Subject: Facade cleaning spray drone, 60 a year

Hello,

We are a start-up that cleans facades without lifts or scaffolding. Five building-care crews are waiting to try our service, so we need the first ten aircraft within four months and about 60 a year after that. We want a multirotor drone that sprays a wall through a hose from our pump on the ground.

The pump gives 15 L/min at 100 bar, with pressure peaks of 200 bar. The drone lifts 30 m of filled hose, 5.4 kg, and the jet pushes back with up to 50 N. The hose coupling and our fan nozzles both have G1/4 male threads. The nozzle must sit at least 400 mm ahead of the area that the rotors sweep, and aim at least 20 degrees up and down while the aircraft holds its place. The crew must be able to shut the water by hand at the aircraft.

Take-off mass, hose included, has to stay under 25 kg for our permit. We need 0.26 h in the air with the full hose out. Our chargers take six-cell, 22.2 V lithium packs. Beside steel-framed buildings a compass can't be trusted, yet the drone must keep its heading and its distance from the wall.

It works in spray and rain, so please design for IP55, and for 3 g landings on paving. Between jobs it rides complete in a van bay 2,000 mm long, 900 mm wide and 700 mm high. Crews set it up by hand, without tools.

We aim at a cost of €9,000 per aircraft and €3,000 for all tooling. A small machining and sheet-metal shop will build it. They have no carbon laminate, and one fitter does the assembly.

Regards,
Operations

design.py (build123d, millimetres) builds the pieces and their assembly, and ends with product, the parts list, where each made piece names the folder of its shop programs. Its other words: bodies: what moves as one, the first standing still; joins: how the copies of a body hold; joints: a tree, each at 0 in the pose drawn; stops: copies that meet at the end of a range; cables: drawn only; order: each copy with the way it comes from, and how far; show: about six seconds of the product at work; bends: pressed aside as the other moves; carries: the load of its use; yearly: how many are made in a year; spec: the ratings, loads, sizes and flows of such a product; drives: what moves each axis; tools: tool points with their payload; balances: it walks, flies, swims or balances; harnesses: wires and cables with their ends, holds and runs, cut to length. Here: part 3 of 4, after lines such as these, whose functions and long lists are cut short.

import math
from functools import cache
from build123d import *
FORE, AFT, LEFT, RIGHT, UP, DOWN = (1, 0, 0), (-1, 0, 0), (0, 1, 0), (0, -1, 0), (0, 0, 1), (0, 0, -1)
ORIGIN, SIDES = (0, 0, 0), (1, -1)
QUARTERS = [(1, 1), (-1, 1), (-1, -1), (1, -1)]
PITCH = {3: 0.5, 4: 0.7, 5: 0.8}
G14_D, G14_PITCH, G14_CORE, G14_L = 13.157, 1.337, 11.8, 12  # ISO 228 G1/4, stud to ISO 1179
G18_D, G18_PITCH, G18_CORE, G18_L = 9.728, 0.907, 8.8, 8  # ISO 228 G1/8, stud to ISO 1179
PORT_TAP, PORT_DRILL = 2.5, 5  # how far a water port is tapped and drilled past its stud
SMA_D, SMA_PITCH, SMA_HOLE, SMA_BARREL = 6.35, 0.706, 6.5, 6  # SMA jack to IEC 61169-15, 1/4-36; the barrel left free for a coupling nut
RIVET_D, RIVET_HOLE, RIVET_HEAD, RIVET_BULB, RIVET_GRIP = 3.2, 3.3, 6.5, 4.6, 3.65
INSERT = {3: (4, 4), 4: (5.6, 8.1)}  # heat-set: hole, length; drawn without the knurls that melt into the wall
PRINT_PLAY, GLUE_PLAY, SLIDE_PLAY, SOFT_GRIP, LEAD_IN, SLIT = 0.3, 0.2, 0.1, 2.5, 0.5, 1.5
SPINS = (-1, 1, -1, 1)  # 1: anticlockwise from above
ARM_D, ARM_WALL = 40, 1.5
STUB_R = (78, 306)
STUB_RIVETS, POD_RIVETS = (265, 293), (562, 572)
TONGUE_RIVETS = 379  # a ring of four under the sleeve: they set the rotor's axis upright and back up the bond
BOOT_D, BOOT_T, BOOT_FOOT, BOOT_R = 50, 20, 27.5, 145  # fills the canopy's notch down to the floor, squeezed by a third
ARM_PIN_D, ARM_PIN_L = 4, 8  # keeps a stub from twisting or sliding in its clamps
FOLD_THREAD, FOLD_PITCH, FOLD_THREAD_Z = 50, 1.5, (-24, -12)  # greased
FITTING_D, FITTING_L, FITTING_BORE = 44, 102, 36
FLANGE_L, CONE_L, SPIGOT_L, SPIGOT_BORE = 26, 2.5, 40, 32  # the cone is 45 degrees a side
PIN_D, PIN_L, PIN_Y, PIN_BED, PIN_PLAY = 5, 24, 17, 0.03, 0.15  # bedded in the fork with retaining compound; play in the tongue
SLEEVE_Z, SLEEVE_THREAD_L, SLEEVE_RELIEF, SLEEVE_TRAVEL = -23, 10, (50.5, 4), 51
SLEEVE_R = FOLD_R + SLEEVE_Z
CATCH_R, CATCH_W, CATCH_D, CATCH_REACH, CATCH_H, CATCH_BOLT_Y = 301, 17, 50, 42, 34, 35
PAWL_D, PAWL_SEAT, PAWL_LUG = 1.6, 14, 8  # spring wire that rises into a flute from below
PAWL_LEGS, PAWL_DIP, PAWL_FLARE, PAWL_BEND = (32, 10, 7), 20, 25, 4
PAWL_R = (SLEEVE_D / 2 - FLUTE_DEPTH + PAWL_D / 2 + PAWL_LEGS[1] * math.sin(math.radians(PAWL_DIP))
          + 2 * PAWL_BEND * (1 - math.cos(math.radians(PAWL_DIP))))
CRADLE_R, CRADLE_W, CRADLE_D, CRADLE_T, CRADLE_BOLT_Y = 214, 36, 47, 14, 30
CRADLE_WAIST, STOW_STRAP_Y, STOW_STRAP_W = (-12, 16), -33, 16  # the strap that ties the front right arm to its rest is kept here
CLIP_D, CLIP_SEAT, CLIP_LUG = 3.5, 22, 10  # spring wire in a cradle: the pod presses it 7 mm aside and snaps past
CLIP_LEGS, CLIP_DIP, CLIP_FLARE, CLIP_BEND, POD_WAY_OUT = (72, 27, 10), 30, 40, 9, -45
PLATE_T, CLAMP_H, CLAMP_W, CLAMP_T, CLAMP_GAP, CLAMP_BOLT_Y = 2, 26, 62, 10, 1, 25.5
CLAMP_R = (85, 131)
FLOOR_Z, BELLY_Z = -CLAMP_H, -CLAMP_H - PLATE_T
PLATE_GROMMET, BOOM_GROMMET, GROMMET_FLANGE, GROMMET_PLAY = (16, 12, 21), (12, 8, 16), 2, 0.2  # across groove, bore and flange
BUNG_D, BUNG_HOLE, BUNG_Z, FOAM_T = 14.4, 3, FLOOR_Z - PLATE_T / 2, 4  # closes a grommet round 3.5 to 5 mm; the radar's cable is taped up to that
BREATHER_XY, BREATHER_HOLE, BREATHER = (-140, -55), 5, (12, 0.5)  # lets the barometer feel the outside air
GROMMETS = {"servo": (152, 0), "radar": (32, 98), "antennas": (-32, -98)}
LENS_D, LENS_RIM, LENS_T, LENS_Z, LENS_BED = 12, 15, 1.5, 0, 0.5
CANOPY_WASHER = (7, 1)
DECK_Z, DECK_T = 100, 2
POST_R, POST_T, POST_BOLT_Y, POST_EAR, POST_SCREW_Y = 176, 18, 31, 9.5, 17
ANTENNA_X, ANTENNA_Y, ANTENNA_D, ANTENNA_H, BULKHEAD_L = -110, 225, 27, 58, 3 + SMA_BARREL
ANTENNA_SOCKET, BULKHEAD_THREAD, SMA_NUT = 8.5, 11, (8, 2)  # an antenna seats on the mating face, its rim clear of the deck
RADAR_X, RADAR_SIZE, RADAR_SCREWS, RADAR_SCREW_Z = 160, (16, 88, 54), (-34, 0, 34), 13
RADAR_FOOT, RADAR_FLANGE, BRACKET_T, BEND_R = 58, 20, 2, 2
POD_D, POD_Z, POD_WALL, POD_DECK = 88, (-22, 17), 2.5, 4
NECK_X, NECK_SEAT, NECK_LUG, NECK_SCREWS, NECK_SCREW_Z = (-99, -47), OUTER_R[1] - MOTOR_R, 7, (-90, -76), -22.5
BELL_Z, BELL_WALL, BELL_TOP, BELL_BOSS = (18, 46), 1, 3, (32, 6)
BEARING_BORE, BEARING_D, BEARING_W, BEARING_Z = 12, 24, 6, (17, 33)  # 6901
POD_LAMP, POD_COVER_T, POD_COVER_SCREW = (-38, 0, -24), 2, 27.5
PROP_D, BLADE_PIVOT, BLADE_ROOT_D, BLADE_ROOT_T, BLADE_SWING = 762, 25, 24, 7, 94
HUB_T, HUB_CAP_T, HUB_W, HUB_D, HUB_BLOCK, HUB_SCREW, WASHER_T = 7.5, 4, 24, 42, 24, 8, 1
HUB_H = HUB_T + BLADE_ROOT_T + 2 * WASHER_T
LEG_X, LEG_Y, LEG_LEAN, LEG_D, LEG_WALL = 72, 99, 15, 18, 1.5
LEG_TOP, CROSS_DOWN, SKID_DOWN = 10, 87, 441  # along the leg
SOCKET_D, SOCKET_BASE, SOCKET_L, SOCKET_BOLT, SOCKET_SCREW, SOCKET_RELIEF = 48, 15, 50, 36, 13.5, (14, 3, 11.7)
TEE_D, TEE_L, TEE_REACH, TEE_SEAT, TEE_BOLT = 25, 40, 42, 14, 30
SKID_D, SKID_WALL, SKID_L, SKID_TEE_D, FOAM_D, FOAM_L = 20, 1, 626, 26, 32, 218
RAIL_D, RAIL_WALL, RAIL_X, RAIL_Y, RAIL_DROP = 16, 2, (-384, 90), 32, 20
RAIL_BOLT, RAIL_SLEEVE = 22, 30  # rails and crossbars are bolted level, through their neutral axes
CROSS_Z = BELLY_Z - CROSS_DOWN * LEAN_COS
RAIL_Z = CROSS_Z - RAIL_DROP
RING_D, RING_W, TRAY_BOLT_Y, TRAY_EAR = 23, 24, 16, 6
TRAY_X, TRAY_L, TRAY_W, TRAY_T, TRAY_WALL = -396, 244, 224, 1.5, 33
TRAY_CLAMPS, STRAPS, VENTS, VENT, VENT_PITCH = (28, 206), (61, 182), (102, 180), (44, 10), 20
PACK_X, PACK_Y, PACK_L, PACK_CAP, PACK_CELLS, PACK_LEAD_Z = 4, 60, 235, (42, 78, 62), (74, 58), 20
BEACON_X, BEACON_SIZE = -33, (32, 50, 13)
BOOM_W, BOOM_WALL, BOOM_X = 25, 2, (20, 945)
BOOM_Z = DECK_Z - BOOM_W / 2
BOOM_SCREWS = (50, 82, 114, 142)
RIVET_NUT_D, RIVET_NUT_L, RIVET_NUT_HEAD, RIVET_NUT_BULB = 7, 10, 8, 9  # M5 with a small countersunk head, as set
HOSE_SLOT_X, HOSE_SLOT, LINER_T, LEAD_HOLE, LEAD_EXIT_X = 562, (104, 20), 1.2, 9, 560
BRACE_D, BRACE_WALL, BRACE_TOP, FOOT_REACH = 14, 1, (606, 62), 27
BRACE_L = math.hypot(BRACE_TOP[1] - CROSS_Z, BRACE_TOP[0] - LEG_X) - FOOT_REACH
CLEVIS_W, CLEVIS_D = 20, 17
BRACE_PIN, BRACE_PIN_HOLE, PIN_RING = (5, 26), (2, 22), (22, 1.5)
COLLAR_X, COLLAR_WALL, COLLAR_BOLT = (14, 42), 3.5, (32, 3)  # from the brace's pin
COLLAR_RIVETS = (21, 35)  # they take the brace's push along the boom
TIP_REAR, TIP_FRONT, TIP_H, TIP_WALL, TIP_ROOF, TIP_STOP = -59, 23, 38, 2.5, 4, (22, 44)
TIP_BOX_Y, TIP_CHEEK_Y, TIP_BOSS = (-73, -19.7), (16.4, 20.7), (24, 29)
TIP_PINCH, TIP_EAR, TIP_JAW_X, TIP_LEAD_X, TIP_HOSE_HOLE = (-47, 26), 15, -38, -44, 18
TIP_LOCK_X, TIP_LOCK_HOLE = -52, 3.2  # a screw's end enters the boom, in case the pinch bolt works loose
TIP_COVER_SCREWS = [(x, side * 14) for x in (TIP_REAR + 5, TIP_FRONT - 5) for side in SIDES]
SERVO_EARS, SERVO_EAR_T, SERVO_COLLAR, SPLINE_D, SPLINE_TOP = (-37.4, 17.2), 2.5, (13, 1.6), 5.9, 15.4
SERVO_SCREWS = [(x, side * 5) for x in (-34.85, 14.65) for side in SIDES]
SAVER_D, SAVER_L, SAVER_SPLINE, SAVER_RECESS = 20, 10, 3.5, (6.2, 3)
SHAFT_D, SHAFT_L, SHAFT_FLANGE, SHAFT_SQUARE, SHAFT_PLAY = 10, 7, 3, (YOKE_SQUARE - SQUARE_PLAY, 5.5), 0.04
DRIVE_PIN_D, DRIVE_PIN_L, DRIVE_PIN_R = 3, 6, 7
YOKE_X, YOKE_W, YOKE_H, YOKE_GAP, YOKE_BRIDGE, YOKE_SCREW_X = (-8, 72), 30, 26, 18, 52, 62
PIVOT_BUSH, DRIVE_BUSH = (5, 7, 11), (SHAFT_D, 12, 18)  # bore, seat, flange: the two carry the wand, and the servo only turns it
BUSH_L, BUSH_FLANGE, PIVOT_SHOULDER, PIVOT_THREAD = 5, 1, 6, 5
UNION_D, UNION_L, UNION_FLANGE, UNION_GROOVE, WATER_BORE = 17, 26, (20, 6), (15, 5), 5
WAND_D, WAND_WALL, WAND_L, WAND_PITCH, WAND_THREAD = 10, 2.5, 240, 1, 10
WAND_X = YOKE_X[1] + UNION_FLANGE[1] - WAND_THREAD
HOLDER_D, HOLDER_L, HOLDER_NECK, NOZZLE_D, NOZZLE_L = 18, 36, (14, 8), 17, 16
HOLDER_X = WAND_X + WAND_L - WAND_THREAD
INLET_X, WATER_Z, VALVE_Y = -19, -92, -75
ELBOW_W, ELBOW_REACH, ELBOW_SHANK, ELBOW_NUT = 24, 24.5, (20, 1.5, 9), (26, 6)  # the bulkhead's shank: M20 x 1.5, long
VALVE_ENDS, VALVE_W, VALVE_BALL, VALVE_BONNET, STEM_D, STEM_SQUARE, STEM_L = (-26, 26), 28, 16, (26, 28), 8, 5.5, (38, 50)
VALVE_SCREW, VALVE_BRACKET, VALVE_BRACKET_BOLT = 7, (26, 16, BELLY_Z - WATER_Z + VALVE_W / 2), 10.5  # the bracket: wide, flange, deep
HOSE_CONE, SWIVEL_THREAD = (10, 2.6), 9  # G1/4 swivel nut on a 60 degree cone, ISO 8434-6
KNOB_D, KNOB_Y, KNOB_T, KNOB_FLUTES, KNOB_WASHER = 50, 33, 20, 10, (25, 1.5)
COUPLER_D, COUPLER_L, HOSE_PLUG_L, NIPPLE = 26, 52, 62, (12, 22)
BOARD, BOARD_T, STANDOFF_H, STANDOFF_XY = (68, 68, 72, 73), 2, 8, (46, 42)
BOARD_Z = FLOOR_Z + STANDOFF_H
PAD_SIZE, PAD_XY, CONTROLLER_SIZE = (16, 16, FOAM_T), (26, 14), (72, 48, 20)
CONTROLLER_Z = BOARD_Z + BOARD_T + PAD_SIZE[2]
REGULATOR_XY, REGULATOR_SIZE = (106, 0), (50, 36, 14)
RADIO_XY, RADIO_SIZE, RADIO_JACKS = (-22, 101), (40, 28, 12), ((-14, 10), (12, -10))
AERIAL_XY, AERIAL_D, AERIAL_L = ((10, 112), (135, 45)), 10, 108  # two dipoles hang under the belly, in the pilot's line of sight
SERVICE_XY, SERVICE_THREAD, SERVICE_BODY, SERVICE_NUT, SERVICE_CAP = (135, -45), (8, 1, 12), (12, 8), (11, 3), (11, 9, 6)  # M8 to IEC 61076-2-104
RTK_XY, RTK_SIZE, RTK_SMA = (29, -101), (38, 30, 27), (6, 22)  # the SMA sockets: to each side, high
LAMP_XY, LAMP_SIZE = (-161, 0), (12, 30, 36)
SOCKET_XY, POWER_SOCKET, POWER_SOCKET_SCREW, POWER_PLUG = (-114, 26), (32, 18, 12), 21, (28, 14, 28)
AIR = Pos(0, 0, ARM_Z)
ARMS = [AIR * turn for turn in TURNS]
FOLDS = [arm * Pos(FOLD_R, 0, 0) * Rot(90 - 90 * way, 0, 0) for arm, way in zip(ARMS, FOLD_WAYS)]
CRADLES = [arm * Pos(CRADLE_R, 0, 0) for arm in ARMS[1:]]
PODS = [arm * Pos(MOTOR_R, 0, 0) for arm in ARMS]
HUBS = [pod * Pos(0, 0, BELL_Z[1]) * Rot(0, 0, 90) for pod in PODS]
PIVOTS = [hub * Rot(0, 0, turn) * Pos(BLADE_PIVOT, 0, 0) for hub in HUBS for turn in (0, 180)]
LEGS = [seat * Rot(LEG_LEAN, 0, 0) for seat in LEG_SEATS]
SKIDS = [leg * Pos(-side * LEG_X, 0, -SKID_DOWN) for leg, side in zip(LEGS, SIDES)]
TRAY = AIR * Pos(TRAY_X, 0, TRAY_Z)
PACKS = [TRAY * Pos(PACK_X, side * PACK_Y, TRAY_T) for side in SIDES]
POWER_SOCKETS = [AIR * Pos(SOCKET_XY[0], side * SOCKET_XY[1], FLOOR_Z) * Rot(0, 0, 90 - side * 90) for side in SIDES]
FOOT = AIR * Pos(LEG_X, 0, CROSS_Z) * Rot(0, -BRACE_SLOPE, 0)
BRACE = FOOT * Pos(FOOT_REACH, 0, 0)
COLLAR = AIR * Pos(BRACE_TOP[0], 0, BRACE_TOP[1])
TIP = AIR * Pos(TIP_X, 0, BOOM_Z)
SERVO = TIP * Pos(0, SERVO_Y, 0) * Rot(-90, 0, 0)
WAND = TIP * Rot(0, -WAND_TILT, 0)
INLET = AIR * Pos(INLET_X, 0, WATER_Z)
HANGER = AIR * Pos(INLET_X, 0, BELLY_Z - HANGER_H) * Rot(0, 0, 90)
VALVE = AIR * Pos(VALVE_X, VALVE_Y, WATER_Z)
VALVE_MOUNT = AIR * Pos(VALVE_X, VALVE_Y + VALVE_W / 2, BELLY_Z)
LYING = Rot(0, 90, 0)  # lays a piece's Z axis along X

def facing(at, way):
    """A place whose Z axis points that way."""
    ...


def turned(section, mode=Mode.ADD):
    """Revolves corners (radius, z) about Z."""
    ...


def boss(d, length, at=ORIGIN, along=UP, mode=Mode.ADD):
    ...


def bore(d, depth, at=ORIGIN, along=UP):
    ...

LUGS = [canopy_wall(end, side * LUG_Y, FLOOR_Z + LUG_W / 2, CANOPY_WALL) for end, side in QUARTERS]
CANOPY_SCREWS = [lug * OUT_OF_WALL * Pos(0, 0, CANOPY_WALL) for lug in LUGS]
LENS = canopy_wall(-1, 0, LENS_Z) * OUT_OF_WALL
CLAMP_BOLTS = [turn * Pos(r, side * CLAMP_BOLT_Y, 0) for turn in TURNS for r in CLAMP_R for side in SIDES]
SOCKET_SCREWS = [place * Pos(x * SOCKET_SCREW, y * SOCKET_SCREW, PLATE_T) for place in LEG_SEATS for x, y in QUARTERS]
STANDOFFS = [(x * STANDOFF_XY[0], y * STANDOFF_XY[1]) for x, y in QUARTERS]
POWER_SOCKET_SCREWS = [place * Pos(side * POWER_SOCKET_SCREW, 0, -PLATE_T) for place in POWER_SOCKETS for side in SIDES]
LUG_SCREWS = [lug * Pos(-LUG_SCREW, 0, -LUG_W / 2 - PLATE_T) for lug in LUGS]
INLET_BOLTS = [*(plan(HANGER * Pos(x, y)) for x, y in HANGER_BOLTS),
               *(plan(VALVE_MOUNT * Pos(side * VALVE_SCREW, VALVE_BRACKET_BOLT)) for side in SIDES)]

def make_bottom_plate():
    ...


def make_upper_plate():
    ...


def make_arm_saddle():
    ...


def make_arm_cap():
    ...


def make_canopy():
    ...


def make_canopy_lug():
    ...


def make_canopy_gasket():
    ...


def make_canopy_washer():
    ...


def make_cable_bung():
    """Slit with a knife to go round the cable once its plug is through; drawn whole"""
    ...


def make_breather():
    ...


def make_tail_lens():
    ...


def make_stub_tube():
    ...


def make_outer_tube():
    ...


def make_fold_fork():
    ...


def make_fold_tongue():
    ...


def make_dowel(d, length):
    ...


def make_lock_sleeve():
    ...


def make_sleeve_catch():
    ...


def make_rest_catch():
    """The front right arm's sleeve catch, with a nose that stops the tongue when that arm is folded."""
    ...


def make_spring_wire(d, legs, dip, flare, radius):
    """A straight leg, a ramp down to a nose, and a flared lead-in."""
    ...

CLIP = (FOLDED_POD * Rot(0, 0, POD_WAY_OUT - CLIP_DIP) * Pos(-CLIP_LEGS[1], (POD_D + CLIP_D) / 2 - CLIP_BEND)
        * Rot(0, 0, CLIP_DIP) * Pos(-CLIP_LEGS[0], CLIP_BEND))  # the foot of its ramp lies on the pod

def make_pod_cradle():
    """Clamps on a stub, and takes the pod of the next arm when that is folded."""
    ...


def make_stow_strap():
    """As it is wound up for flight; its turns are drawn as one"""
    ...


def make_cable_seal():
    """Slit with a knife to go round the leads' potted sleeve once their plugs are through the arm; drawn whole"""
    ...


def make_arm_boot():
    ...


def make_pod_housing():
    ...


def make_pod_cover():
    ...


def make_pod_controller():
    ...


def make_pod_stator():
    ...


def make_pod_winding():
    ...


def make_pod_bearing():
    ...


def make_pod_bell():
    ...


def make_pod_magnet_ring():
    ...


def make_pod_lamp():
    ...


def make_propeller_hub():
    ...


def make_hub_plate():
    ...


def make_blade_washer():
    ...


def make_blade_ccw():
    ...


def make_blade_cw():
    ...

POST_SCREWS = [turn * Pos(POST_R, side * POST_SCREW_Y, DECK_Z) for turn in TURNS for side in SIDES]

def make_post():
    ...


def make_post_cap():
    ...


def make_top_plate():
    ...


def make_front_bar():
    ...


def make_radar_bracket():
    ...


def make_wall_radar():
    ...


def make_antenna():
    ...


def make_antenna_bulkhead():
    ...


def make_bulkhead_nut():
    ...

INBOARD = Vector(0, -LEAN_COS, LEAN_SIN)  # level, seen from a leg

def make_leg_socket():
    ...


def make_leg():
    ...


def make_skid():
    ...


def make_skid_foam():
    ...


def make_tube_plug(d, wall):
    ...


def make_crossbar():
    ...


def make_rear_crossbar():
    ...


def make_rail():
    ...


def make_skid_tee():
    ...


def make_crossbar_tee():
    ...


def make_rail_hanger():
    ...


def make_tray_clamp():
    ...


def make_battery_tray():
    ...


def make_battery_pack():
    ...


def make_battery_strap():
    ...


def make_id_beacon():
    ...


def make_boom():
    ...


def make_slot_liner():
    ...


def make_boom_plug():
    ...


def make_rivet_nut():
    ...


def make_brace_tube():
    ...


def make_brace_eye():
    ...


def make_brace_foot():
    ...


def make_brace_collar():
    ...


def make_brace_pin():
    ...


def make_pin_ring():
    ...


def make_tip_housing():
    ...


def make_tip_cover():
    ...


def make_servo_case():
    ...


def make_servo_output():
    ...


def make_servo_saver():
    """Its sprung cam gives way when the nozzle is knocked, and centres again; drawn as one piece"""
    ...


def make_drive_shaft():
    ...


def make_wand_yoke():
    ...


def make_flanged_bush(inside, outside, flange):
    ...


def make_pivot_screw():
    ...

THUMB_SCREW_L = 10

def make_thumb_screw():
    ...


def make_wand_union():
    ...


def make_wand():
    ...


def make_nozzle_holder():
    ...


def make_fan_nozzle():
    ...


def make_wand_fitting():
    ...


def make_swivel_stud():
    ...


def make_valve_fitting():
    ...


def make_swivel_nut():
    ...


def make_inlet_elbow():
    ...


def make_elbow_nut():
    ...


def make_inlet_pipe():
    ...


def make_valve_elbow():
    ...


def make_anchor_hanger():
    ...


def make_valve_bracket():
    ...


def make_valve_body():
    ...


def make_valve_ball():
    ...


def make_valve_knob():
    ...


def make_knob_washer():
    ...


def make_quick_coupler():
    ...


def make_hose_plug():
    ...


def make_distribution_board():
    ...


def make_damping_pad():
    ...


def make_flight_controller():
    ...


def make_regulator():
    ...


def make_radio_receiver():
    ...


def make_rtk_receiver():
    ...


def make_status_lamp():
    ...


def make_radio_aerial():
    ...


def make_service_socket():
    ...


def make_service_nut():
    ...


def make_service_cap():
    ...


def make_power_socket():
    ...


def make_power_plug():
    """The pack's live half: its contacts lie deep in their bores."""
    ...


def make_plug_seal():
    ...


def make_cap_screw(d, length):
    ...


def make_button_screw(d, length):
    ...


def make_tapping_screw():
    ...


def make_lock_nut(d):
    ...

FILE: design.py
def make_blind_rivet(grip):
    with BuildPart() as rivet:
        turned([(0, 1.3), (1, 1.3), (RIVET_HEAD / 2, 0.45), (RIVET_HEAD / 2, 0), (RIVET_D / 2, 0), (RIVET_D / 2, -grip),
                (RIVET_BULB / 2, -grip), (RIVET_BULB / 2, -grip - 1.5), (RIVET_D / 2, -grip - 3), (0, -grip - 3)])
        bore(1.7, 1.3)
    return rivet.part


def make_insert(d):
    with BuildPart() as insert:
        boss(*INSERT[d], along=DOWN)
        Hole(d / 2)
    return insert.part


# ---------------------------------------------------------------- catalogue parts

HEXAGON_STANDOFF_M = 3  # thread, major diameter
HEXAGON_STANDOFF_L = 8  # length
HEXAGON_STANDOFF_AF = 5.5  # width across flats
HEXAGON_STANDOFF_DEPTH = 4.0  # thread depth from each end; half of L where it runs right through


def make_hexagon_standoff_standoff():
    up = (Align.CENTER, Align.CENTER, Align.MIN)
    with BuildPart() as standoff:
        Cylinder(0.59 * HEXAGON_STANDOFF_AF, HEXAGON_STANDOFF_L, align=up)
        chamfer(standoff.edges().filter_by(GeomType.CIRCLE), 0.08 * HEXAGON_STANDOFF_AF)  # turned ends, which cut the hexagon's corners
        with BuildSketch():
            RegularPolygon(HEXAGON_STANDOFF_AF / 2, 6, major_radius=False, rotation=30)
        extrude(amount=HEXAGON_STANDOFF_L, mode=Mode.INTERSECT)
        with Locations((0, 0, 0), (0, 0, HEXAGON_STANDOFF_L - HEXAGON_STANDOFF_DEPTH)):
            Cylinder(HEXAGON_STANDOFF_M / 2, HEXAGON_STANDOFF_DEPTH, align=up, mode=Mode.SUBTRACT)  # threads, at their major diameter
    return standoff.part


def make_grommet(groove, inside, flange, panel):
    with BuildPart() as grommet:
        with Locations((0, 0, GROMMET_FLANGE / 2), (0, 0, -panel - GROMMET_FLANGE / 2)):
            Cylinder(flange / 2, GROMMET_FLANGE)
        fillet(grommet.edges(), 0.4 * GROMMET_FLANGE)
        boss(groove, panel, along=DOWN)
        Hole(inside / 2)
        fillet(grommet.edges(Select.LAST).filter_by(GeomType.CIRCLE), 0.2 * GROMMET_FLANGE)
    return grommet.part


# ---------------------------------------------------------------- places of fasteners

def spot(frame, x=0, y=0, z=0):
    return [round(v, 3) for v in (frame * Pos(x, y, z)).position]


def heading(frame, way):
    return [round(v, 5) for v in (frame * Pos(way)).position - frame.position]


def bolted(frame, centre, way, grip):
    """The places of a bolt, whose head looks that way, and of its nut."""
    return [frame * facing(Vector(centre) + Vector(way) * side * grip / 2, Vector(way) * side) for side in SIDES]


FLIP = Rot(180, 0, 0)
RIVETS = [facing((r, side * FITTING_D / 2, 0), (0, side, 0)) for r in STUB_RIVETS + POD_RIVETS for side in SIDES]
AROUND, TONGUE_GRIP = (LEFT, UP, RIGHT, DOWN), (ARM_D - SPIGOT_BORE) / 2 + 0.17
SKID_TEES = [leg * Pos(0, 0, -SKID_DOWN) for leg in LEGS]
CROSS_TEES = [leg * Pos(0, 0, -CROSS_DOWN) for leg in LEGS]
RAIL_HANGERS = [AIR * Pos(end * LEG_X, side * RAIL_Y, CROSS_Z) * Rot(0, 0, 90 - end * 90) for end in SIDES for side in SIDES]
TRAY_CLAMP_PLACES = [AIR * Pos(TRAY_X + x, side * RAIL_Y, RAIL_Z) * Rot(0, 0, 90 - side * 90) for x in TRAY_CLAMPS for side in SIDES]
ANTENNAS = [AIR * Pos(ANTENNA_X, side * ANTENNA_Y, DECK_Z) for side in SIDES]
AERIALS = [AIR * Pos(x, y, FLOOR_Z) * FLIP for x, y in AERIAL_XY]
SERVICE = AIR * Pos(*SERVICE_XY, FLOOR_Z)
RADAR = AIR * Pos(RADAR_X, 0, DECK_Z + DECK_T)
SHAFT = WAND * Pos(0, -YOKE_W / 2, 0) * Rot(90, 0, 0)
SAVER = SHAFT * Pos(0, 0, SHAFT_L + SHAFT_FLANGE)
KNOB = VALVE * Pos(0, -KNOB_Y, 0) * Rot(90, 0, 0)
COUPLER = INLET * Pos(0, 0, -ELBOW_W / 2 - ELBOW_SHANK[2])
VALVE_FITTING = VALVE * Pos(VALVE_ENDS[1], 0, 0) * LYING
WAND_FITTING = WAND * Pos(YOKE_X[1] - UNION_L, 0, 0) * Rot(0, -90, 0)
CONTROLLER = AIR * Pos(0, 0, CONTROLLER_Z)
REGULATOR, RADIO, RTK, LAMP = (AIR * Pos(*xy, FLOOR_Z) for xy in (REGULATOR_XY, RADIO_XY, RTK_XY, LAMP_XY))
SOCKET_BOLTS = [bolted(leg, (0, 0, -SOCKET_BOLT), FORE, TEE_D) for leg in LEGS]
CROSS_BOLTS = [bolted(tee, INBOARD * reach, FORE, grip) for tee in CROSS_TEES for reach, grip in ((0, TEE_D), (TEE_BOLT, RING_D))]
SKID_BOLTS = [bolted(tee, (0, 0, z), LEFT, TEE_D) for tee in SKID_TEES for z in (0, TEE_BOLT)]
TUBE_BOLTS = [*SOCKET_BOLTS, *CROSS_BOLTS, *SKID_BOLTS, bolted(FOOT, ORIGIN, UP, TEE_D)]
CATCH_BOLTS = [bolted(arm, (CATCH_R + CATCH_W / 2, -CATCH_BOLT_Y, 0), UP, CATCH_H) for arm in ARMS]
CRADLE_BOLTS = [bolted(cradle, (0, CRADLE_BOLT_Y, 0), UP, CRADLE_T) for cradle in CRADLES]
POST_BOLTS = [bolted(arm, (POST_R, side * POST_BOLT_Y, 0), UP, 2 * POST_EAR) for arm in ARMS for side in SIDES]
RAIL_BOLTS = [*(bolted(place, ORIGIN, AFT, RING_W) for place in RAIL_HANGERS),
              *(bolted(AIR, (end * (LEG_X - RAIL_BOLT), side * RAIL_Y, RAIL_Z), (0, side, 0), RING_D - 1) for side in SIDES for end in SIDES)]
TRAY_GRIP = RING_D / 2 + TRAY_T + TRAY_EAR
TRAY_BOLTS = [bolted(place, (0, -TRAY_BOLT_Y, TRAY_GRIP / 2 - TRAY_EAR), UP, TRAY_GRIP) for place in TRAY_CLAMP_PLACES]

BELLY_BOLTS = [bolted(AIR, (x, y, BELLY_Z), UP, PLATE_T + BRACKET_T) for x, y in INLET_BOLTS]
FOOT_BOLT = bolted(BRACE, ORIGIN, LEFT, CLEVIS_W)
COLLAR_PINCH = bolted(COLLAR, (COLLAR_BOLT[0], 0, COLLAR_BOLT[1]), RIGHT, CLEVIS_W)
TIP_LOCK = TIP * facing((TIP_LOCK_X, 0, -TIP_H / 2), DOWN)
TIP_BOLT = bolted(TIP, (*TIP_PINCH, 0), UP, TIP_EAR)

if __name__ == "__main__":
    def copies(piece, places):
        return [place * piece for place in places]

    def on(frames, *places):
        return [frame * place for frame in frames for place in places]

    def heads(bolts):
        return [head for head, _ in bolts]

    def nuts(bolts):
        return [nut for _, nut in bolts]

    assembly = Compound(children=[
        AIR * Pos(0, 0, BELLY_Z) * make_bottom_plate(),  # Bottom plate-1
        AIR * Pos(0, 0, CLAMP_H) * make_upper_plate(),  # Upper plate-1
        *copies(make_arm_saddle(), on(ARMS, *(Pos(r, 0, 0) * Rot(0, 90, -90) for r in CLAMP_R))),  # Arm saddle
        *copies(make_arm_cap(), on(ARMS, *(Pos(r, 0, 0) * Rot(0, 90, 90) for r in CLAMP_R))),  # Arm cap
        *copies(make_dowel(ARM_PIN_D, ARM_PIN_L), on(ARMS, Pos(CLAMP_R[0], 0, FLOOR_Z))),  # Arm pin
        *copies(make_button_screw(4, 10), [AIR * bolt * Pos(0, 0, BELLY_Z) * FLIP for bolt in CLAMP_BOLTS]),  # Saddle screw
        *copies(make_cap_screw(4, 40), [AIR * bolt * Pos(0, 0, CLAMP_H + PLATE_T) for bolt in CLAMP_BOLTS]),  # Arm clamp screw
        AIR * make_canopy(),  # Canopy-1
        AIR * LENS * Pos(0, 0, LENS_BED) * make_tail_lens(),  # Tail lens-1
        AIR * Pos(0, 0, BELLY_Z) * make_canopy_gasket(),  # Canopy gasket-1
        *copies(make_canopy_lug(), on([AIR], *LUGS)),  # Canopy lug
        *copies(make_button_screw(3, 8), [AIR * place * FLIP for place in LUG_SCREWS]),  # Lug screw
        *copies(make_canopy_washer(), on([AIR], *CANOPY_SCREWS)),  # Canopy washer
        *copies(make_button_screw(3, 10), [AIR * place * Pos(0, 0, CANOPY_WASHER[1]) for place in CANOPY_SCREWS]),  # Canopy screw
        *copies(make_stub_tube(), ARMS),  # Stub tube
        *copies(make_outer_tube(), ARMS),  # Outer tube
        *copies(make_fold_fork(), on(FOLDS, LYING)),  # Fold fork
        *copies(make_fold_tongue(), on(FOLDS, LYING)),  # Fold tongue
        *copies(make_dowel(PIN_D, PIN_L), on(FOLDS, Pos(0, PIN_Y, -PIN_L / 2))),  # Fold pin
        *copies(make_lock_sleeve(), on(ARMS, Pos(SLEEVE_R, 0, 0) * LYING)),  # Lock sleeve
        *copies(make_blind_rivet(RIVET_GRIP), on(ARMS, *RIVETS)),  # Blind rivet
        *copies(make_blind_rivet(TONGUE_GRIP), on(ARMS, *(Pos(TONGUE_RIVETS, 0, 0) * facing(Vector(way) * ARM_D / 2, way) for way in AROUND))),  # Tongue rivet
        *copies(make_sleeve_catch(), on(ARMS[:3], Pos(CATCH_R, 0, 0))),  # Sleeve catch
        ARMS[3] * Pos(CATCH_R, 0, 0) * make_rest_catch(),  # Rest catch-1
        *copies(make_spring_wire(PAWL_D, PAWL_LEGS, PAWL_DIP, PAWL_FLARE, PAWL_BEND),
                on(ARMS, Rot(-90, 0, 0) * Pos(CATCH_R + CATCH_W - PAWL_SEAT, PAWL_R, 0))),  # Catch spring
        *copies(make_cap_screw(4, 40), heads(CATCH_BOLTS)),  # Catch bolt
        *copies(make_lock_nut(4), nuts(CATCH_BOLTS)),  # Catch nut
        *copies(make_blind_rivet((CATCH_D - FITTING_BORE) / 2 + 0.15), on(ARMS, Pos(CATCH_R + CATCH_W / 2, 0, CATCH_D / 2))),  # Catch rivet
        *copies(make_pod_cradle(), CRADLES),  # Pod cradle
        *copies(make_spring_wire(CLIP_D, CLIP_LEGS, CLIP_DIP, CLIP_FLARE, CLIP_BEND), on(CRADLES, CLIP)),  # Cradle spring
        CRADLES[2] * Pos(sum(CRADLE_WAIST) / 2, STOW_STRAP_Y, 0) * make_stow_strap(),  # Stow strap-1
        *copies(make_cap_screw(4, 20), heads(CRADLE_BOLTS)),  # Cradle bolt
        *copies(make_lock_nut(4), nuts(CRADLE_BOLTS)),  # Cradle nut
        *copies(make_cable_seal(), on(ARMS, Pos(STUB_R[0], 0, 0) * LYING)),  # Cable seal
        *copies(make_arm_boot(), on(ARMS, Pos(BOOT_R, 0, 0) * LYING)),  # Arm boot
        *copies(make_pod_housing(), PODS),  # Pod housing
        *copies(make_pod_cover(), PODS),  # Pod cover
        *copies(make_button_screw(3, 8), on(PODS, *(facing((x * POD_COVER_SCREW, y * POD_COVER_SCREW, POD_Z[0] - POD_COVER_T), DOWN)
                                                    for x, y in QUARTERS))),  # Pod cover screw
        *copies(make_pod_controller(), PODS),  # Pod controller
        *copies(make_pod_stator(), PODS),  # Pod stator
        *copies(make_pod_winding(), PODS),  # Pod winding
        *copies(make_pod_bearing(), on(PODS, *(Pos(0, 0, z) for z in BEARING_Z))),  # Pod bearing
        *copies(make_pod_bell(), PODS),  # Pod bell
        *copies(make_pod_magnet_ring(), PODS),  # Pod magnet ring
        *copies(make_pod_lamp(), on(PODS[::3], Pos(POD_LAMP))),  # Front lamp
        *copies(make_pod_lamp(), on(PODS[1:3], Pos(POD_LAMP))),  # Rear lamp
        *copies(make_cap_screw(3, 14), on(PODS, *(facing((x, -NECK_LUG, NECK_SCREW_Z), RIGHT) for x in NECK_SCREWS))),  # Pod screw
        *copies(make_propeller_hub(), HUBS),  # Propeller hub
        *copies(make_hub_plate(), on(HUBS, Pos(0, 0, HUB_H))),  # Hub plate
        *copies(make_blade_washer(), on(PIVOTS, Pos(0, 0, HUB_T), Pos(0, 0, HUB_H - WASHER_T))),  # Blade washer
        *copies(make_blade_cw(), on([p for k, p in enumerate(PIVOTS) if SPINS[k // 2] < 0], Pos(0, 0, (HUB_T + HUB_H) / 2))),  # Blade CW
        *copies(make_blade_ccw(), on([p for k, p in enumerate(PIVOTS) if SPINS[k // 2] > 0], Pos(0, 0, (HUB_T + HUB_H) / 2))),  # Blade CCW
        *copies(make_button_screw(5, 20), on(PIVOTS, Pos(0, 0, HUB_H + HUB_CAP_T))),  # Blade bolt
        *copies(make_button_screw(3, 25), on(HUBS, *(Pos(x * HUB_SCREW, y * HUB_SCREW, HUB_H + HUB_CAP_T) for x, y in QUARTERS))),  # Hub screw
        *copies(make_post(), on(ARMS, Pos(POST_R, 0, 0))),  # Post
        *copies(make_post_cap(), on(ARMS, Pos(POST_R, 0, 0))),  # Post cap
        *copies(make_cap_screw(4, 25), heads(POST_BOLTS)),  # Post bolt
        *copies(make_lock_nut(4), nuts(POST_BOLTS)),  # Post nut
        *copies(make_insert(4), on([AIR], *POST_SCREWS)),  # Post insert
        *copies(make_button_screw(4, 10), on([AIR * Pos(0, 0, DECK_T)], *POST_SCREWS)),  # Deck screw
        AIR * Pos(0, 0, DECK_Z) * make_top_plate(),  # Top plate-1
        AIR * Pos(0, 0, DECK_Z) * make_front_bar(),  # Front bar-1
        RADAR * make_radar_bracket(),  # Radar bracket-1
        RADAR * make_wall_radar(),  # Wall radar-1
        *copies(make_button_screw(3, 8), [RADAR * facing((-BRACKET_T, y, RADAR_SCREW_Z), AFT) for y in RADAR_SCREWS]),  # Radar screw
        *copies(make_antenna(), on(ANTENNAS, Pos(0, 0, BULKHEAD_THREAD - ANTENNA_SOCKET))),  # Antenna
        *copies(make_antenna_bulkhead(), ANTENNAS + AERIALS),  # Antenna bulkhead
        *copies(make_bulkhead_nut(), on(ANTENNAS + AERIALS, Pos(0, 0, DECK_T))),  # Bulkhead nut
        *copies(make_radio_aerial(), on(AERIALS, Pos(0, 0, BULKHEAD_THREAD - SMA_BARREL))),  # Radio aerial
        *copies(make_leg_socket(), LEGS),  # Leg socket
        *copies(make_button_screw(3, 8), SOCKET_SCREWS),  # Leg socket screw
        *copies(make_leg(), on(LEGS, LYING)),  # Leg
        *copies(make_crossbar_tee(), CROSS_TEES),  # Crossbar tee
        *copies(make_skid_tee(), SKID_TEES),  # Skid tee
        AIR * Pos(LEG_X, 0, CROSS_Z) * Rot(0, 0, 90) * make_crossbar(),  # Crossbar-1
        AIR * Pos(-LEG_X, 0, CROSS_Z) * Rot(0, 0, 90) * make_rear_crossbar(),  # Rear crossbar-1
        *copies(make_cap_screw(3, 30), heads(TUBE_BOLTS)),  # Tube bolt
        *copies(make_lock_nut(3), nuts(TUBE_BOLTS)),  # Tube nut
        *copies(make_skid(), SKIDS),  # Skid
        *copies(make_skid_foam(), on(SKIDS, *(Rot(0, 0, turn) * Pos(SKID_L / 2 - FOAM_L, 0, 0) for turn in (0, 180)))),  # Skid foam
        *copies(make_tube_plug(SKID_D, SKID_WALL), on(SKIDS, *(facing((end * SKID_L / 2, 0, 0), (end, 0, 0)) for end in SIDES))),  # Skid plug
        *copies(make_rail_hanger(), RAIL_HANGERS),  # Rail hanger
        *copies(make_rail(), [AIR * Pos(0, side * RAIL_Y, RAIL_Z) for side in SIDES]),  # Rail
        *copies(make_tube_plug(RAIL_D, RAIL_WALL), [AIR * facing((x, side * RAIL_Y, RAIL_Z), way)
                                                    for x, way in zip(RAIL_X, (AFT, FORE)) for side in SIDES]),  # Rail plug
        *copies(make_cap_screw(3, 30), heads(RAIL_BOLTS)),  # Rail bolt
        *copies(make_lock_nut(3), nuts(RAIL_BOLTS)),  # Rail nut
        *copies(make_tray_clamp(), TRAY_CLAMP_PLACES),  # Tray clamp
        TRAY * make_battery_tray(),  # Battery tray-1
        *copies(make_button_screw(4, 25), heads(TRAY_BOLTS)),  # Tray bolt
        *copies(make_lock_nut(4), nuts(TRAY_BOLTS)),  # Tray nut
        *copies(make_battery_pack(), PACKS),  # Battery pack
        *copies(make_battery_strap(), [TRAY * Pos(x, side * PACK_Y, 0) for side in SIDES for x in STRAPS]),  # Battery strap
        TRAY * Pos(BEACON_X, 0, TRAY_WALL) * make_id_beacon(),  # ID beacon-1
        AIR * Pos(0, 0, BOOM_Z) * make_boom(),  # Boom-1
        *copies(make_rivet_nut(), [AIR * Pos(x, 0, DECK_Z) for x in BOOM_SCREWS]),  # Rivet nut
        AIR * facing((BOOM_X[0], 0, BOOM_Z), AFT) * make_boom_plug(),  # Boom plug-1
        AIR * Pos(HOSE_SLOT_X, BOOM_W / 2, BOOM_Z) * Rot(-90, 0, 0) * make_slot_liner(),  # Slot liner-1
        AIR * facing((LEAD_EXIT_X, 0, BOOM_Z - BOOM_W / 2), DOWN) * make_grommet(*BOOM_GROMMET, BOOM_WALL),  # Boom grommet-1
        *copies(make_button_screw(5, 12), [AIR * Pos(x, 0, DECK_Z + DECK_T) for x in BOOM_SCREWS[:2]]),  # Boom screw
        *copies(make_button_screw(5, 16), [RADAR * Pos(x - RADAR_X, 0, BRACKET_T) for x in BOOM_SCREWS[2:]]),  # Bracket screw
        BRACE * make_brace_tube(),  # Brace tube-1
        *copies(make_brace_eye(), [BRACE * LYING, BRACE * Pos(BRACE_L, 0, 0) * Rot(0, -90, 0)]),  # Brace eye
        FOOT * make_brace_foot(),  # Brace foot-1
        FOOT_BOLT[0] * make_cap_screw(5, 30),  # Brace bolt-1
        FOOT_BOLT[1] * make_lock_nut(5),  # Brace nut-1
        COLLAR * make_brace_collar(),  # Brace collar-1
        COLLAR_PINCH[0] * make_cap_screw(4, 30),  # Collar bolt-1
        COLLAR_PINCH[1] * make_lock_nut(4),  # Collar nut-1
        *copies(make_blind_rivet(COLLAR_WALL + BOOM_WALL), [AIR * Pos(BRACE_TOP[0] + x, 0, DECK_Z + COLLAR_WALL) for x in COLLAR_RIVETS]),  # Collar rivet
        COLLAR * Pos(0, CLEVIS_W / 2, 0) * Rot(-90, 0, 0) * make_brace_pin(),  # Brace pin-1
        COLLAR * Pos(0, CLEVIS_W / 2 - BRACE_PIN_HOLE[1], 0) * Rot(-90, 0, 0) * make_pin_ring(),  # Brace pin ring-1
        TIP * make_tip_housing(),  # Tip housing-1
        TIP_BOLT[0] * make_cap_screw(3, 20),  # Tip bolt-1
        TIP_BOLT[1] * make_lock_nut(3),  # Tip nut-1
        TIP_LOCK * make_insert(3),  # Tip insert-1
        TIP_LOCK * make_button_screw(3, 8),  # Tip lock screw-1
        TIP * Pos(0, TIP_BOX_Y[0], 0) * make_tip_cover(),  # Tip cover-1
        *copies(make_tapping_screw(), [TIP * facing((x, TIP_BOX_Y[0] - TIP_WALL, z), RIGHT) for x, z in TIP_COVER_SCREWS]),  # Cover screw
        SERVO * make_servo_case(),  # Servo case-1
        SERVO * make_servo_output(),  # Servo output-1
        *copies(make_tapping_screw(), [SERVO * Pos(x, y, 0) * FLIP for x, y in SERVO_SCREWS]),  # Servo screw
        SAVER * make_servo_saver(),  # Servo saver-1
        SAVER * Pos(0, 0, SAVER_RECESS[1]) * FLIP * make_button_screw(3, 8),  # Saver screw-1
        SHAFT * make_drive_shaft(),  # Drive shaft-1
        *copies(make_dowel(DRIVE_PIN_D, DRIVE_PIN_L), [SHAFT * Pos(0, side * DRIVE_PIN_R, SHAFT_L) for side in SIDES]),  # Drive pin
        TIP * facing((0, -TIP_CHEEK_Y[0], 0), LEFT) * make_flanged_bush(*DRIVE_BUSH),  # Drive bush-1
        WAND * make_wand_yoke(),  # Wand yoke-1
        TIP * facing((0, TIP_CHEEK_Y[0], 0), RIGHT) * make_flanged_bush(*PIVOT_BUSH),  # Pivot bush-1
        WAND * facing((0, YOKE_W / 2, 0), LEFT) * make_pivot_screw(),  # Pivot screw-1
        WAND * Pos(YOKE_SCREW_X, 0, UNION_GROOVE[0] / 2 + THUMB_SCREW_L) * make_thumb_screw(),  # Thumb screw-1
        WAND * Pos(YOKE_X[1], 0, 0) * LYING * make_wand_union(),  # Wand union-1
        WAND * Pos(WAND_X, 0, 0) * make_wand(),  # Wand-1
        WAND * Pos(HOLDER_X, 0, 0) * LYING * make_nozzle_holder(),  # Nozzle holder-1
        WAND * Pos(HOLDER_X + HOLDER_L, 0, 0) * LYING * make_fan_nozzle(),  # Fan nozzle-1
        WAND_FITTING * make_wand_fitting(),  # Wand fitting-1
        WAND_FITTING * make_swivel_stud(),  # Swivel stud-1
        VALVE_FITTING * make_valve_fitting(),  # Valve fitting-1
        VALVE_FITTING * make_swivel_nut(),  # Swivel nut-1
        INLET * make_inlet_elbow(),  # Inlet elbow-1
        HANGER * FLIP * make_elbow_nut(),  # Elbow nut-1
        INLET * Rot(0, 0, -90) * make_inlet_pipe(),  # Inlet pipe-1
        INLET * Pos(0, VALVE_Y, 0) * make_valve_elbow(),  # Valve elbow-1
        HANGER * make_anchor_hanger(),  # Anchor hanger-1
        VALVE_MOUNT * make_valve_bracket(),  # Valve bracket-1
        *copies(make_button_screw(4, 10), [VALVE * facing((side * VALVE_SCREW, VALVE_W / 2 + BRACKET_T, side * VALVE_SCREW), LEFT)
                                           for side in SIDES]),  # Valve screw
        *copies(make_button_screw(4, 10), heads(BELLY_BOLTS)),  # Hanger bolt
        *copies(make_lock_nut(4), nuts(BELLY_BOLTS)),  # Hanger nut
        VALVE * make_valve_body(),  # Valve body-1
        VALVE * make_valve_ball(),  # Valve ball-1
        KNOB * make_valve_knob(),  # Valve knob-1
        KNOB * Pos(0, 0, KNOB_T) * make_knob_washer(),  # Knob washer-1
        KNOB * Pos(0, 0, KNOB_T + KNOB_WASHER[1]) * make_button_screw(3, 10),  # Knob screw-1
        COUPLER * make_quick_coupler(),  # Quick coupler-1
        COUPLER * Pos(0, 0, -COUPLER_L) * make_hose_plug(),  # Hose plug-1
        AIR * Pos(0, 0, BOARD_Z) * make_distribution_board(),  # Distribution board-1
        *copies(make_hexagon_standoff_standoff(), [AIR * Pos(x, y, FLOOR_Z) for x, y in STANDOFFS]),  # Standoff
        *copies(make_button_screw(3, 5), [AIR * Pos(x, y, BELLY_Z) * FLIP for x, y in STANDOFFS]),  # Standoff screw
        *copies(make_button_screw(3, 5), [AIR * Pos(x, y, BOARD_Z + BOARD_T) for x, y in STANDOFFS]),  # Board screw
        *copies(make_damping_pad(), [AIR * Pos(x * PAD_XY[0], y * PAD_XY[1], BOARD_Z + BOARD_T) for x, y in QUARTERS]),  # Damping pad
        CONTROLLER * make_flight_controller(),  # Flight controller-1
        REGULATOR * make_regulator(),  # Regulator-1
        RADIO * make_radio_receiver(),  # Radio receiver-1
        RTK * make_rtk_receiver(),  # RTK receiver-1
        LAMP * make_status_lamp(),  # Status lamp-1
        *copies(make_power_socket(), POWER_SOCKETS),  # Power socket
        *copies(make_button_screw(3, 8), on(POWER_SOCKET_SCREWS, FLIP)),  # Power socket screw
        *copies(make_power_plug(), POWER_SOCKETS),  # Power plug
        *copies(make_plug_seal(), POWER_SOCKETS),  # Plug seal
        SERVICE * make_service_socket(),  # Service socket-1
        SERVICE * Pos(0, 0, -PLATE_T) * FLIP * make_service_nut(),  # Service nut-1
        SERVICE * Pos(0, 0, SERVICE_CAP[2] - SERVICE_THREAD[2]) * FLIP * make_service_cap(),  # Service cap-1
        *copies(make_grommet(*PLATE_GROMMET, PLATE_T), [AIR * Pos(x, y, FLOOR_Z) for x, y in GROMMETS.values()]),  # Grommet
        *copies(make_cable_bung(), [AIR * Pos(x, y, BUNG_Z - FOAM_T / 2) for x, y in GROMMETS.values()]),  # Cable bung
        AIR * Pos(*BREATHER_XY, FLOOR_Z) * make_breather(),  # Breather-1
    ])


# ---------------------------------------------------------------- parts list

def made(material, finish, *names, **more):
    return {name: {"folder": name.lower().replace(" ", "_"), "material": material, "finish": finish, **more} for name in names}


def standard(size, *names, finish="stainless steel"):
    return {name: {"bought": size, "finish": finish} for name in names}


def bought(name, material, finish, grams, *threads, **more):
    return {"bought": name, "material": material, "finish": finish, "grams": grams, **({"threads": list(threads)} if threads else {}), **more}


def thread(d, at, along, length, male=False, pitch=None):
    return {"male": male, "d": d, "pitch": pitch or PITCH[d], "from": list(at), "to": list(Vector(at) + Vector(along) * length)}


def g14(at, along, male):
    return thread(G14_D, at, along, G14_L if male else G14_L + PORT_TAP, male, G14_PITCH)


ALLOY, SHEET, STAINLESS, BLACK = "aluminium 6061-T6", "aluminium 5052-H32", "stainless steel 316", "black anodised"
STRONG_ALLOY = "aluminium 7075-T6"
POD = "brushless outrunner motor pod 8120, 100 KV, 12S, with 80 A controller and lamp, for 40 mm tube, IPX7"
PROPELLER = "folding propeller 30 x 11 inch with hub, sold in CW and CCW pairs"
SERVO_UNIT = "waterproof servo, standard size, low profile, metal gears, 7.4 V, 3.2 N m"
VALVE_UNIT = "high-pressure ball valve G1/4, female to male with 60 degree cone, two M4 mounting holes, 250 bar"
WAND_END = "crimp hose fitting DN6 with a swivelling G1/8 stud and captive sealing ring, 250 bar"
VALVE_END = "crimp hose fitting DN6 with a G1/4 swivel nut and 60 degree cone, 250 bar"
COUPLING = "ball-lock quick coupling G1/4, 250 bar, socket and DN6 hose plug"
PACK = ("semi-solid lithium pack 6S 22.2 V 22 Ah, 110 A, 220 A peak, for series use, with 125 A time-lag fuse, thermistor, gauge "
        "and a protection board that cuts off in charging only")
CONNECTOR = "shrouded anti-spark battery connector, keyed, 8 mm contacts for AWG6, 110 A, 300 A peak, 500 V, IP67 when mated"

PIECES = {
    **made(ALLOY, BLACK, "Bottom plate", "Upper plate", "Arm saddle", "Arm cap", "Canopy lug", "Stub tube", "Outer tube",
           "Leg socket", "Leg", "Crossbar", "Rear crossbar", "Skid", "Rail", "Boom", "Brace tube", "Brace eye", "Wand yoke"),
    **made(STRONG_ALLOY, BLACK, "Fold fork",
           threads=[thread(FOLD_THREAD, (0, 0, FOLD_THREAD_Z[1]), DOWN, FOLD_THREAD_Z[1] - FOLD_THREAD_Z[0], True, FOLD_PITCH)]),
    **made(STRONG_ALLOY, BLACK, "Fold tongue"),
    **made(ALLOY, BLACK, "Lock sleeve", threads=[thread(FOLD_THREAD, ORIGIN, UP, SLEEVE_THREAD_L, False, FOLD_PITCH)]),
    **made(ALLOY, "aluminium", "Top plate", "Knob washer"),
    **made(ALLOY, "grey anodised", "Front bar"),
    **made(SHEET, BLACK, "Radar bracket", "Anchor hanger", "Valve bracket"),
    **made(SHEET, "grey anodised", "Battery tray"),
    **made("ASA", "#ee6f12 plastic", "Canopy"),
    **made("acrylic", "clear", "Tail lens"),
    **made("PA12", "black plastic", "Sleeve catch", "Rest catch", "Pod cradle", "Post", "Post cap", "Crossbar tee", "Skid tee", "Rail hanger",
           "Tray clamp", "Brace foot", "Brace collar", "Slot liner", "Tip housing", "Tip cover"),
    **made("PA12", "#d9303a plastic", "Valve knob"),
    **made("rubber EPDM", "black rubber", "Canopy gasket", "Cable seal"),
    **made("foam", "black foam", "Arm boot", "Skid foam", "Damping pad", "Cable bung"),  # closed-cell EPDM
    **made("stainless spring steel 301", "stainless steel", "Catch spring", "Cradle spring", flexible=True),
    **made(STAINLESS, "stainless steel", "Inlet pipe", "Drive shaft"),
    **made(STAINLESS, "stainless steel", "Wand", threads=[thread(WAND_D, ORIGIN, FORE, WAND_THREAD + 2, True, WAND_PITCH),
                                                          thread(WAND_D, (WAND_L, 0, 0), AFT, WAND_THREAD + 2, True, WAND_PITCH)]),
    **made(STAINLESS, "stainless steel", "Wand union", threads=[thread(WAND_D, (0, 0, UNION_FLANGE[1]), DOWN, WAND_THREAD + PORT_TAP, False, WAND_PITCH),
                                                                thread(G18_D, (0, 0, -UNION_L), UP, G18_L + PORT_TAP, False, G18_PITCH)]),
    **made(STAINLESS, "stainless steel", "Nozzle holder", threads=[thread(WAND_D, ORIGIN, UP, WAND_THREAD + PORT_TAP, False, WAND_PITCH),
                                                                   g14((0, 0, HOLDER_L), DOWN, False)]),
    **made("FR4", "black plastic", "Distribution board"),
    "Pod housing": bought(POD, "aluminium", BLACK, 200, *(thread(3, (x, SLIT / 2, NECK_SCREW_Z), LEFT, NECK_LUG - SLIT / 2) for x in NECK_SCREWS),
                          *(thread(3, (x * POD_COVER_SCREW, y * POD_COVER_SCREW, POD_Z[0]), UP, 8) for x, y in QUARTERS)),
    "Pod cover": bought(POD, "aluminium", BLACK, 40),
    "Pod cover screw": bought(POD, "stainless steel 304", "stainless steel", 0.6, thread(3, ORIGIN, DOWN, 8, True)),
    "Pod controller": bought(POD, "FR4", "green plastic", 70),
    "Pod stator": bought(POD, "electrical steel", "steel", 250),
    "Pod winding": bought(POD, "copper", "copper", 170),
    "Pod bearing": bought(POD, "bearing steel", "steel", 10),
    "Pod bell": bought(POD, "aluminium", BLACK, 85, *(thread(3, (x * HUB_SCREW, y * HUB_SCREW, BELL_Z[1]), DOWN, BELL_BOSS[1]) for x, y in QUARTERS)),

    "Pod magnet ring": bought(POD, "steel", "black paint", 125),
    "Front lamp": bought(POD, "PC", "white plastic", 6),
    "Rear lamp": bought(POD, "PC", "#ff4a3c plastic", 6),
    "Propeller hub": bought(PROPELLER, "aluminium", BLACK, 48, *(thread(5, (side * BLADE_PIVOT, 0, 0), UP, HUB_T) for side in SIDES)),
    "Hub plate": bought(PROPELLER, "aluminium", BLACK, 21),
    "Blade bolt": bought(PROPELLER, "alloy steel 12.9", "steel", 3.5, thread(5, ORIGIN, DOWN, 20, True)),
    "Blade washer": bought(PROPELLER, "nylon", "white plastic", 0.4),
    "Blade CW": bought(PROPELLER, "carbon-filled nylon", "#3a3b3d plastic", 70),
    "Blade CCW": bought(PROPELLER, "carbon-filled nylon", "#3a3b3d plastic", 70),
    "Battery pack": bought(PACK, "lithium cells", "#c9ccd2 plastic", 2100),
    "Battery strap": bought("hook-and-loop battery strap 20 x 350 with buckle", "fabric", "dark grey fabric", 9, flexible=True),
    "Stow strap": bought("thin hook-and-loop strap 16 x 500", "fabric", "black fabric", 6, flexible=True),
    "ID beacon": bought("remote identification beacon, self-powered", "ABS", "light grey plastic", 25),
    "Wall radar": bought("77 GHz distance radar, CAN, 5 V 2 W, IP67", "PC", "black plastic", 95,
                         *(thread(3, (0, y, RADAR_SCREW_Z), FORE, RADAR_SIZE[0] / 2) for y in RADAR_SCREWS)),
    "Antenna": bought("helix GNSS antenna 27 x 58, SMA", "PC", "black plastic", 25,
                      thread(SMA_D, (0, 0, ANTENNA_SOCKET), DOWN, ANTENNA_SOCKET - SMA_NUT[1] - LEAD_IN, False, SMA_PITCH)),
    "Antenna bulkhead": bought("SMA bulkhead adapter, jack to jack", "brass", "brass", 5, thread(SMA_D, ORIGIN, UP, BULKHEAD_THREAD, True, SMA_PITCH)),
    "Bulkhead nut": bought("SMA panel nut 1/4-36", "brass", "brass", 0.4, thread(SMA_D, ORIGIN, UP, SMA_NUT[1], False, SMA_PITCH)),
    "Servo case": bought(SERVO_UNIT, "pa6, glass-filled", "black plastic", 64),
    "Servo output": bought(SERVO_UNIT, "steel", "steel", 3, thread(3, (0, 0, SPLINE_TOP), DOWN, 6)),
    "Servo saver": bought("servo saver for a 25-tooth spline, giving way at 3.2 N m", "aluminium", "red anodised", 10),
    "Drive bush": bought("flanged plain bush 10 x 12 x 5, flange 18, plastic", "filled pa6 with solid lubricant", "dark grey plastic", 0.45),
    "Pivot bush": bought("flanged plain bush 5 x 7 x 5, flange 11, plastic", "filled pa6 with solid lubricant", "dark grey plastic", 0.2),
    "Pivot screw": bought("shoulder screw 5 x 6, M4, stainless", "stainless steel 304", "stainless steel", 3.1, thread(4, ORIGIN, DOWN, PIVOT_THREAD, True)),
    "Thumb screw": bought("knurled thumb screw DIN 464 M4 x 10", "stainless steel 304", "blackened steel", 8, thread(4, ORIGIN, DOWN, THUMB_SCREW_L, True)),
    "Fan nozzle": bought("flat fan nozzle 15 deg, G1/4, 15 L/min at 100 bar", STAINLESS, "stainless steel", 24, g14(ORIGIN, DOWN, True)),
    "Wand fitting": bought(WAND_END, STAINLESS, "stainless steel", 20),
    "Swivel stud": bought(WAND_END, STAINLESS, "stainless steel", 8, thread(G18_D, ORIGIN, DOWN, G18_L, True, G18_PITCH)),
    "Valve fitting": bought(VALVE_END, STAINLESS, "blackened steel", 21),
    "Swivel nut": bought(VALVE_END, STAINLESS, "blackened steel", 21, thread(G14_D, ORIGIN, DOWN, SWIVEL_THREAD, False, G14_PITCH)),
    "Inlet elbow": bought("bulkhead elbow, G1/4 female to 10 mm pipe, 250 bar", STAINLESS, "stainless steel", 105,
                          g14((0, 0, -ELBOW_W / 2 - ELBOW_SHANK[2]), UP, False),
                          thread(ELBOW_SHANK[0], (0, 0, -ELBOW_W / 2), DOWN, ELBOW_SHANK[2], True, ELBOW_SHANK[1])),
    "Elbow nut": bought("bulkhead lock nut M20 x 1.5", STAINLESS, "stainless steel", 13,
                        thread(ELBOW_SHANK[0], ORIGIN, UP, ELBOW_NUT[1], False, ELBOW_SHANK[1])),
    "Valve elbow": bought("adjustable elbow with lock nut, G1/4 male to 10 mm pipe, 250 bar", STAINLESS, "stainless steel", 70,
                          g14((ELBOW_REACH, 0, 0), FORE, True)),
    "Valve body": bought(VALVE_UNIT, STAINLESS, "blackened steel", 220, g14((VALVE_ENDS[0], 0, 0), FORE, False), g14((VALVE_ENDS[1], 0, 0), AFT, True),
                         *(thread(4, (side * VALVE_SCREW, VALVE_W / 2, side * VALVE_SCREW), RIGHT, 9) for side in SIDES)),
    "Valve ball": bought(VALVE_UNIT, STAINLESS, "stainless steel", 26, thread(3, (0, -STEM_L[1], 0), LEFT, 8)),
    "Quick coupler": bought(COUPLING, STAINLESS, "stainless steel", 110, g14(ORIGIN, UP, True)),
    "Hose plug": bought(COUPLING, STAINLESS, "stainless steel", 70),
    "Brace pin": bought("headed pin 5 x 26 with a 2 mm cross hole, stainless", "stainless steel 304", "stainless steel", 4.6),
    "Brace pin ring": bought("ring cotter 22 x 1.5, stainless", "stainless steel 304", "stainless steel", 0.9),
    "Skid plug": bought("ribbed end plug for round tube 20 x 1", "polyethylene", "black plastic", 1.5),
    "Rail plug": bought("ribbed end plug for round tube 16 x 2", "polyethylene", "black plastic", 1),
    "Boom plug": bought("ribbed end plug for square tube 25 x 2", "polyethylene", "black plastic", 3),
    "Canopy washer": bought("EPDM sealing washer 3 x 7 x 1", "rubber EPDM", "black rubber", 0.04),
    "Blind rivet": bought("closed-end blind rivet 3.2 x 9.5, ISO 15973, aluminium", "aluminium", "aluminium", 0.4, set=True),
    "Tongue rivet": bought("closed-end blind rivet 3.2 x 9.5, ISO 15973, aluminium", "aluminium", "aluminium", 0.4, set=True),
    "Catch rivet": bought("closed-end blind rivet 3.2 x 12.5, ISO 15973, aluminium", "aluminium", "aluminium", 0.5, set=True),
    "Collar rivet": bought("closed-end blind rivet 3.2 x 11, ISO 15973, aluminium", "aluminium", BLACK, 0.4, set=True),
    "Rivet nut": bought("knurled blind rivet nut M5, small countersunk head, for a 7 mm hole", "stainless steel 304", "stainless steel", 1.8,
                        thread(5, ORIGIN, DOWN, RIVET_NUT_L), set=True),
    "Standoff": bought("hexagon standoff M3 x 8, female-female, 5.5 across flats, brass", "brass", "brass", 1.4,
                       thread(3, ORIGIN, UP, STANDOFF_H / 2), thread(3, (0, 0, STANDOFF_H), DOWN, STANDOFF_H / 2)),
    "Flight controller": bought("flight controller with triple IMU and barometer, cased, 5 V 4 W", "aluminium", BLACK, 90),
    "Regulator": bought("regulator 12S to 5.2 V 3 A and 7.4 V 5 A, with pack voltage sense, cased", "aluminium", BLACK, 45),
    "Radio receiver": bought("2.4 GHz control and telemetry receiver with two U.FL aerial jacks, 5 V 1 W", "ABS", "black plastic", 20),
    "Radio aerial": bought("2.4 GHz dipole aerial 10 x 108, SMA, sealed", "TPE", "black plastic", 9, thread(SMA_D, ORIGIN, UP, SMA_BARREL, False, SMA_PITCH)),
    "RTK receiver": bought("dual-antenna RTK GNSS receiver with compass, 5 V 1 W", "aluminium", BLACK, 35),
    "Status lamp": bought("RGB status LED module 5 V 0.5 W", "ABS", "#e8f0b0 plastic", 12),
    "Power socket": bought(CONNECTOR + ", panel half", "PA6", "yellow plastic", 22,
                           *(thread(3, (side * POWER_SOCKET_SCREW, 0, 0), UP, 7) for side in SIDES)),
    "Power plug": bought(CONNECTOR + ", cable half", "PA6", "black plastic", 20),
    "Plug seal": bought(CONNECTOR + ", cable half", "silicone", "red rubber", 0.2),
    "Service socket": bought("M8 panel connector, 4 pins, IP67, with a screened USB lead", "brass", "nickel", 8,
                             thread(SERVICE_THREAD[0], ORIGIN, DOWN, SERVICE_THREAD[2], True, SERVICE_THREAD[1])),
    "Service nut": bought("panel nut M8 x 1", "brass", "nickel", 1.4, thread(SERVICE_THREAD[0], ORIGIN, UP, SERVICE_NUT[1], False, SERVICE_THREAD[1])),
    "Service cap": bought("sealing cap M8 x 1", "PA6", "black plastic", 0.6,
                          thread(SERVICE_THREAD[0], ORIGIN, UP, SERVICE_CAP[2], False, SERVICE_THREAD[1])),
    "Grommet": bought("rubber grommet for a 16 mm hole, 16 x 12, 2 mm panel", "rubber", "black rubber", 1.4, flexible=True),
    "Boom grommet": bought("rubber grommet for a 12 mm hole, 12 x 8, 2 mm panel", "rubber", "black rubber", 0.95, flexible=True),
    "Breather": bought("self-adhesive vent patch 12 mm, membrane on a polyester backing, IP67", "polyester", "white plastic", 0.1),
    "Fold pin": bought("parallel pin 5 h8 x 24, stainless A4", STAINLESS, "stainless steel", 3.7),
    **standard("ISO2338 4x8", "Arm pin"),
    **standard("ISO2338 3x6", "Drive pin"),
    **standard("INSERT M3x4", "Tip insert", finish="brass"),
    "Post insert": bought("heat-set insert M4, 8.1 long, 6.3 over the knurl, for a 5.6 hole", "brass", "brass", 1.1,
                          thread(4, ORIGIN, DOWN, INSERT[4][1])),
    **standard("TAPPING 2.9x9.5", "Cover screw", "Servo screw"),
    **standard("ISO7380 M3x5", "Standoff screw", "Board screw"),
    **standard("ISO7380 M3x8", "Lug screw", "Radar screw", "Leg socket screw", "Saver screw", "Power socket screw", "Tip lock screw"),
    **standard("ISO7380 M3x10", "Knob screw", "Canopy screw"),
    **standard("ISO7380 M3x25", "Hub screw"),
    **standard("ISO7380 M4x10", "Saddle screw", "Deck screw", "Valve screw", "Hanger bolt"),
    **standard("ISO7380 M4x25", "Tray bolt"),
    **standard("ISO7380 M5x12", "Boom screw"),
    **standard("ISO7380 M5x16", "Bracket screw"),
    **standard("ISO4762 M3x14", "Pod screw"),
    **standard("ISO4762 M3x20", "Tip bolt"),
    **standard("ISO4762 M3x30", "Tube bolt", "Rail bolt"),
    **standard("ISO4762 M4x20", "Cradle bolt"),
    **standard("ISO4762 M4x25", "Post bolt"),
    **standard("ISO4762 M4x30", "Collar bolt"),
    **standard("ISO4762 M4x40", "Arm clamp screw", "Catch bolt"),
    **standard("ISO4762 M5x30", "Brace bolt"),
    **standard("ISO10511 M3", "Tube nut", "Rail nut", "Tip nut"),
    **standard("ISO10511 M4", "Catch nut", "Cradle nut", "Post nut", "Tray nut", "Collar nut", "Hanger nut"),
    **standard("ISO7040 M5", "Brace nut"),
}


# ---------------------------------------------------------------- bodies, joints and order of assembly

def some(piece, count, batch=0):
    """The names of count copies in a row; batch says which row."""
    return [f"{piece}-{batch * count + i + 1}" for i in range(count)]


def put(names, way, travel, frame=AIR):
    return {"put": [names] if isinstance(names, str) else names, "from": heading(frame, way), "travel": travel}


def blades(k):
    return some("Blade CCW" if SPINS[k] > 0 else "Blade CW", 2, k // 2)


def pod_at_rest(k):
    lamp = ("Front lamp-1", "Rear lamp-1", "Rear lamp-2", "Front lamp-2")[k]
    return [*(f"Pod {part}-{k + 1}" for part in ("housing", "cover", "controller", "stator", "winding")),
            *some("Pod bearing", 2, k), *some("Pod cover screw", 4, k), lamp]


SLEEVE_TURNS = 360 * SLEEVE_TRAVEL / FOLD_PITCH
BODIES = {"frame": ["Bottom plate-1"]}
JOINTS, STOPS, JOINS, ARM_STEPS = [], [], [], []
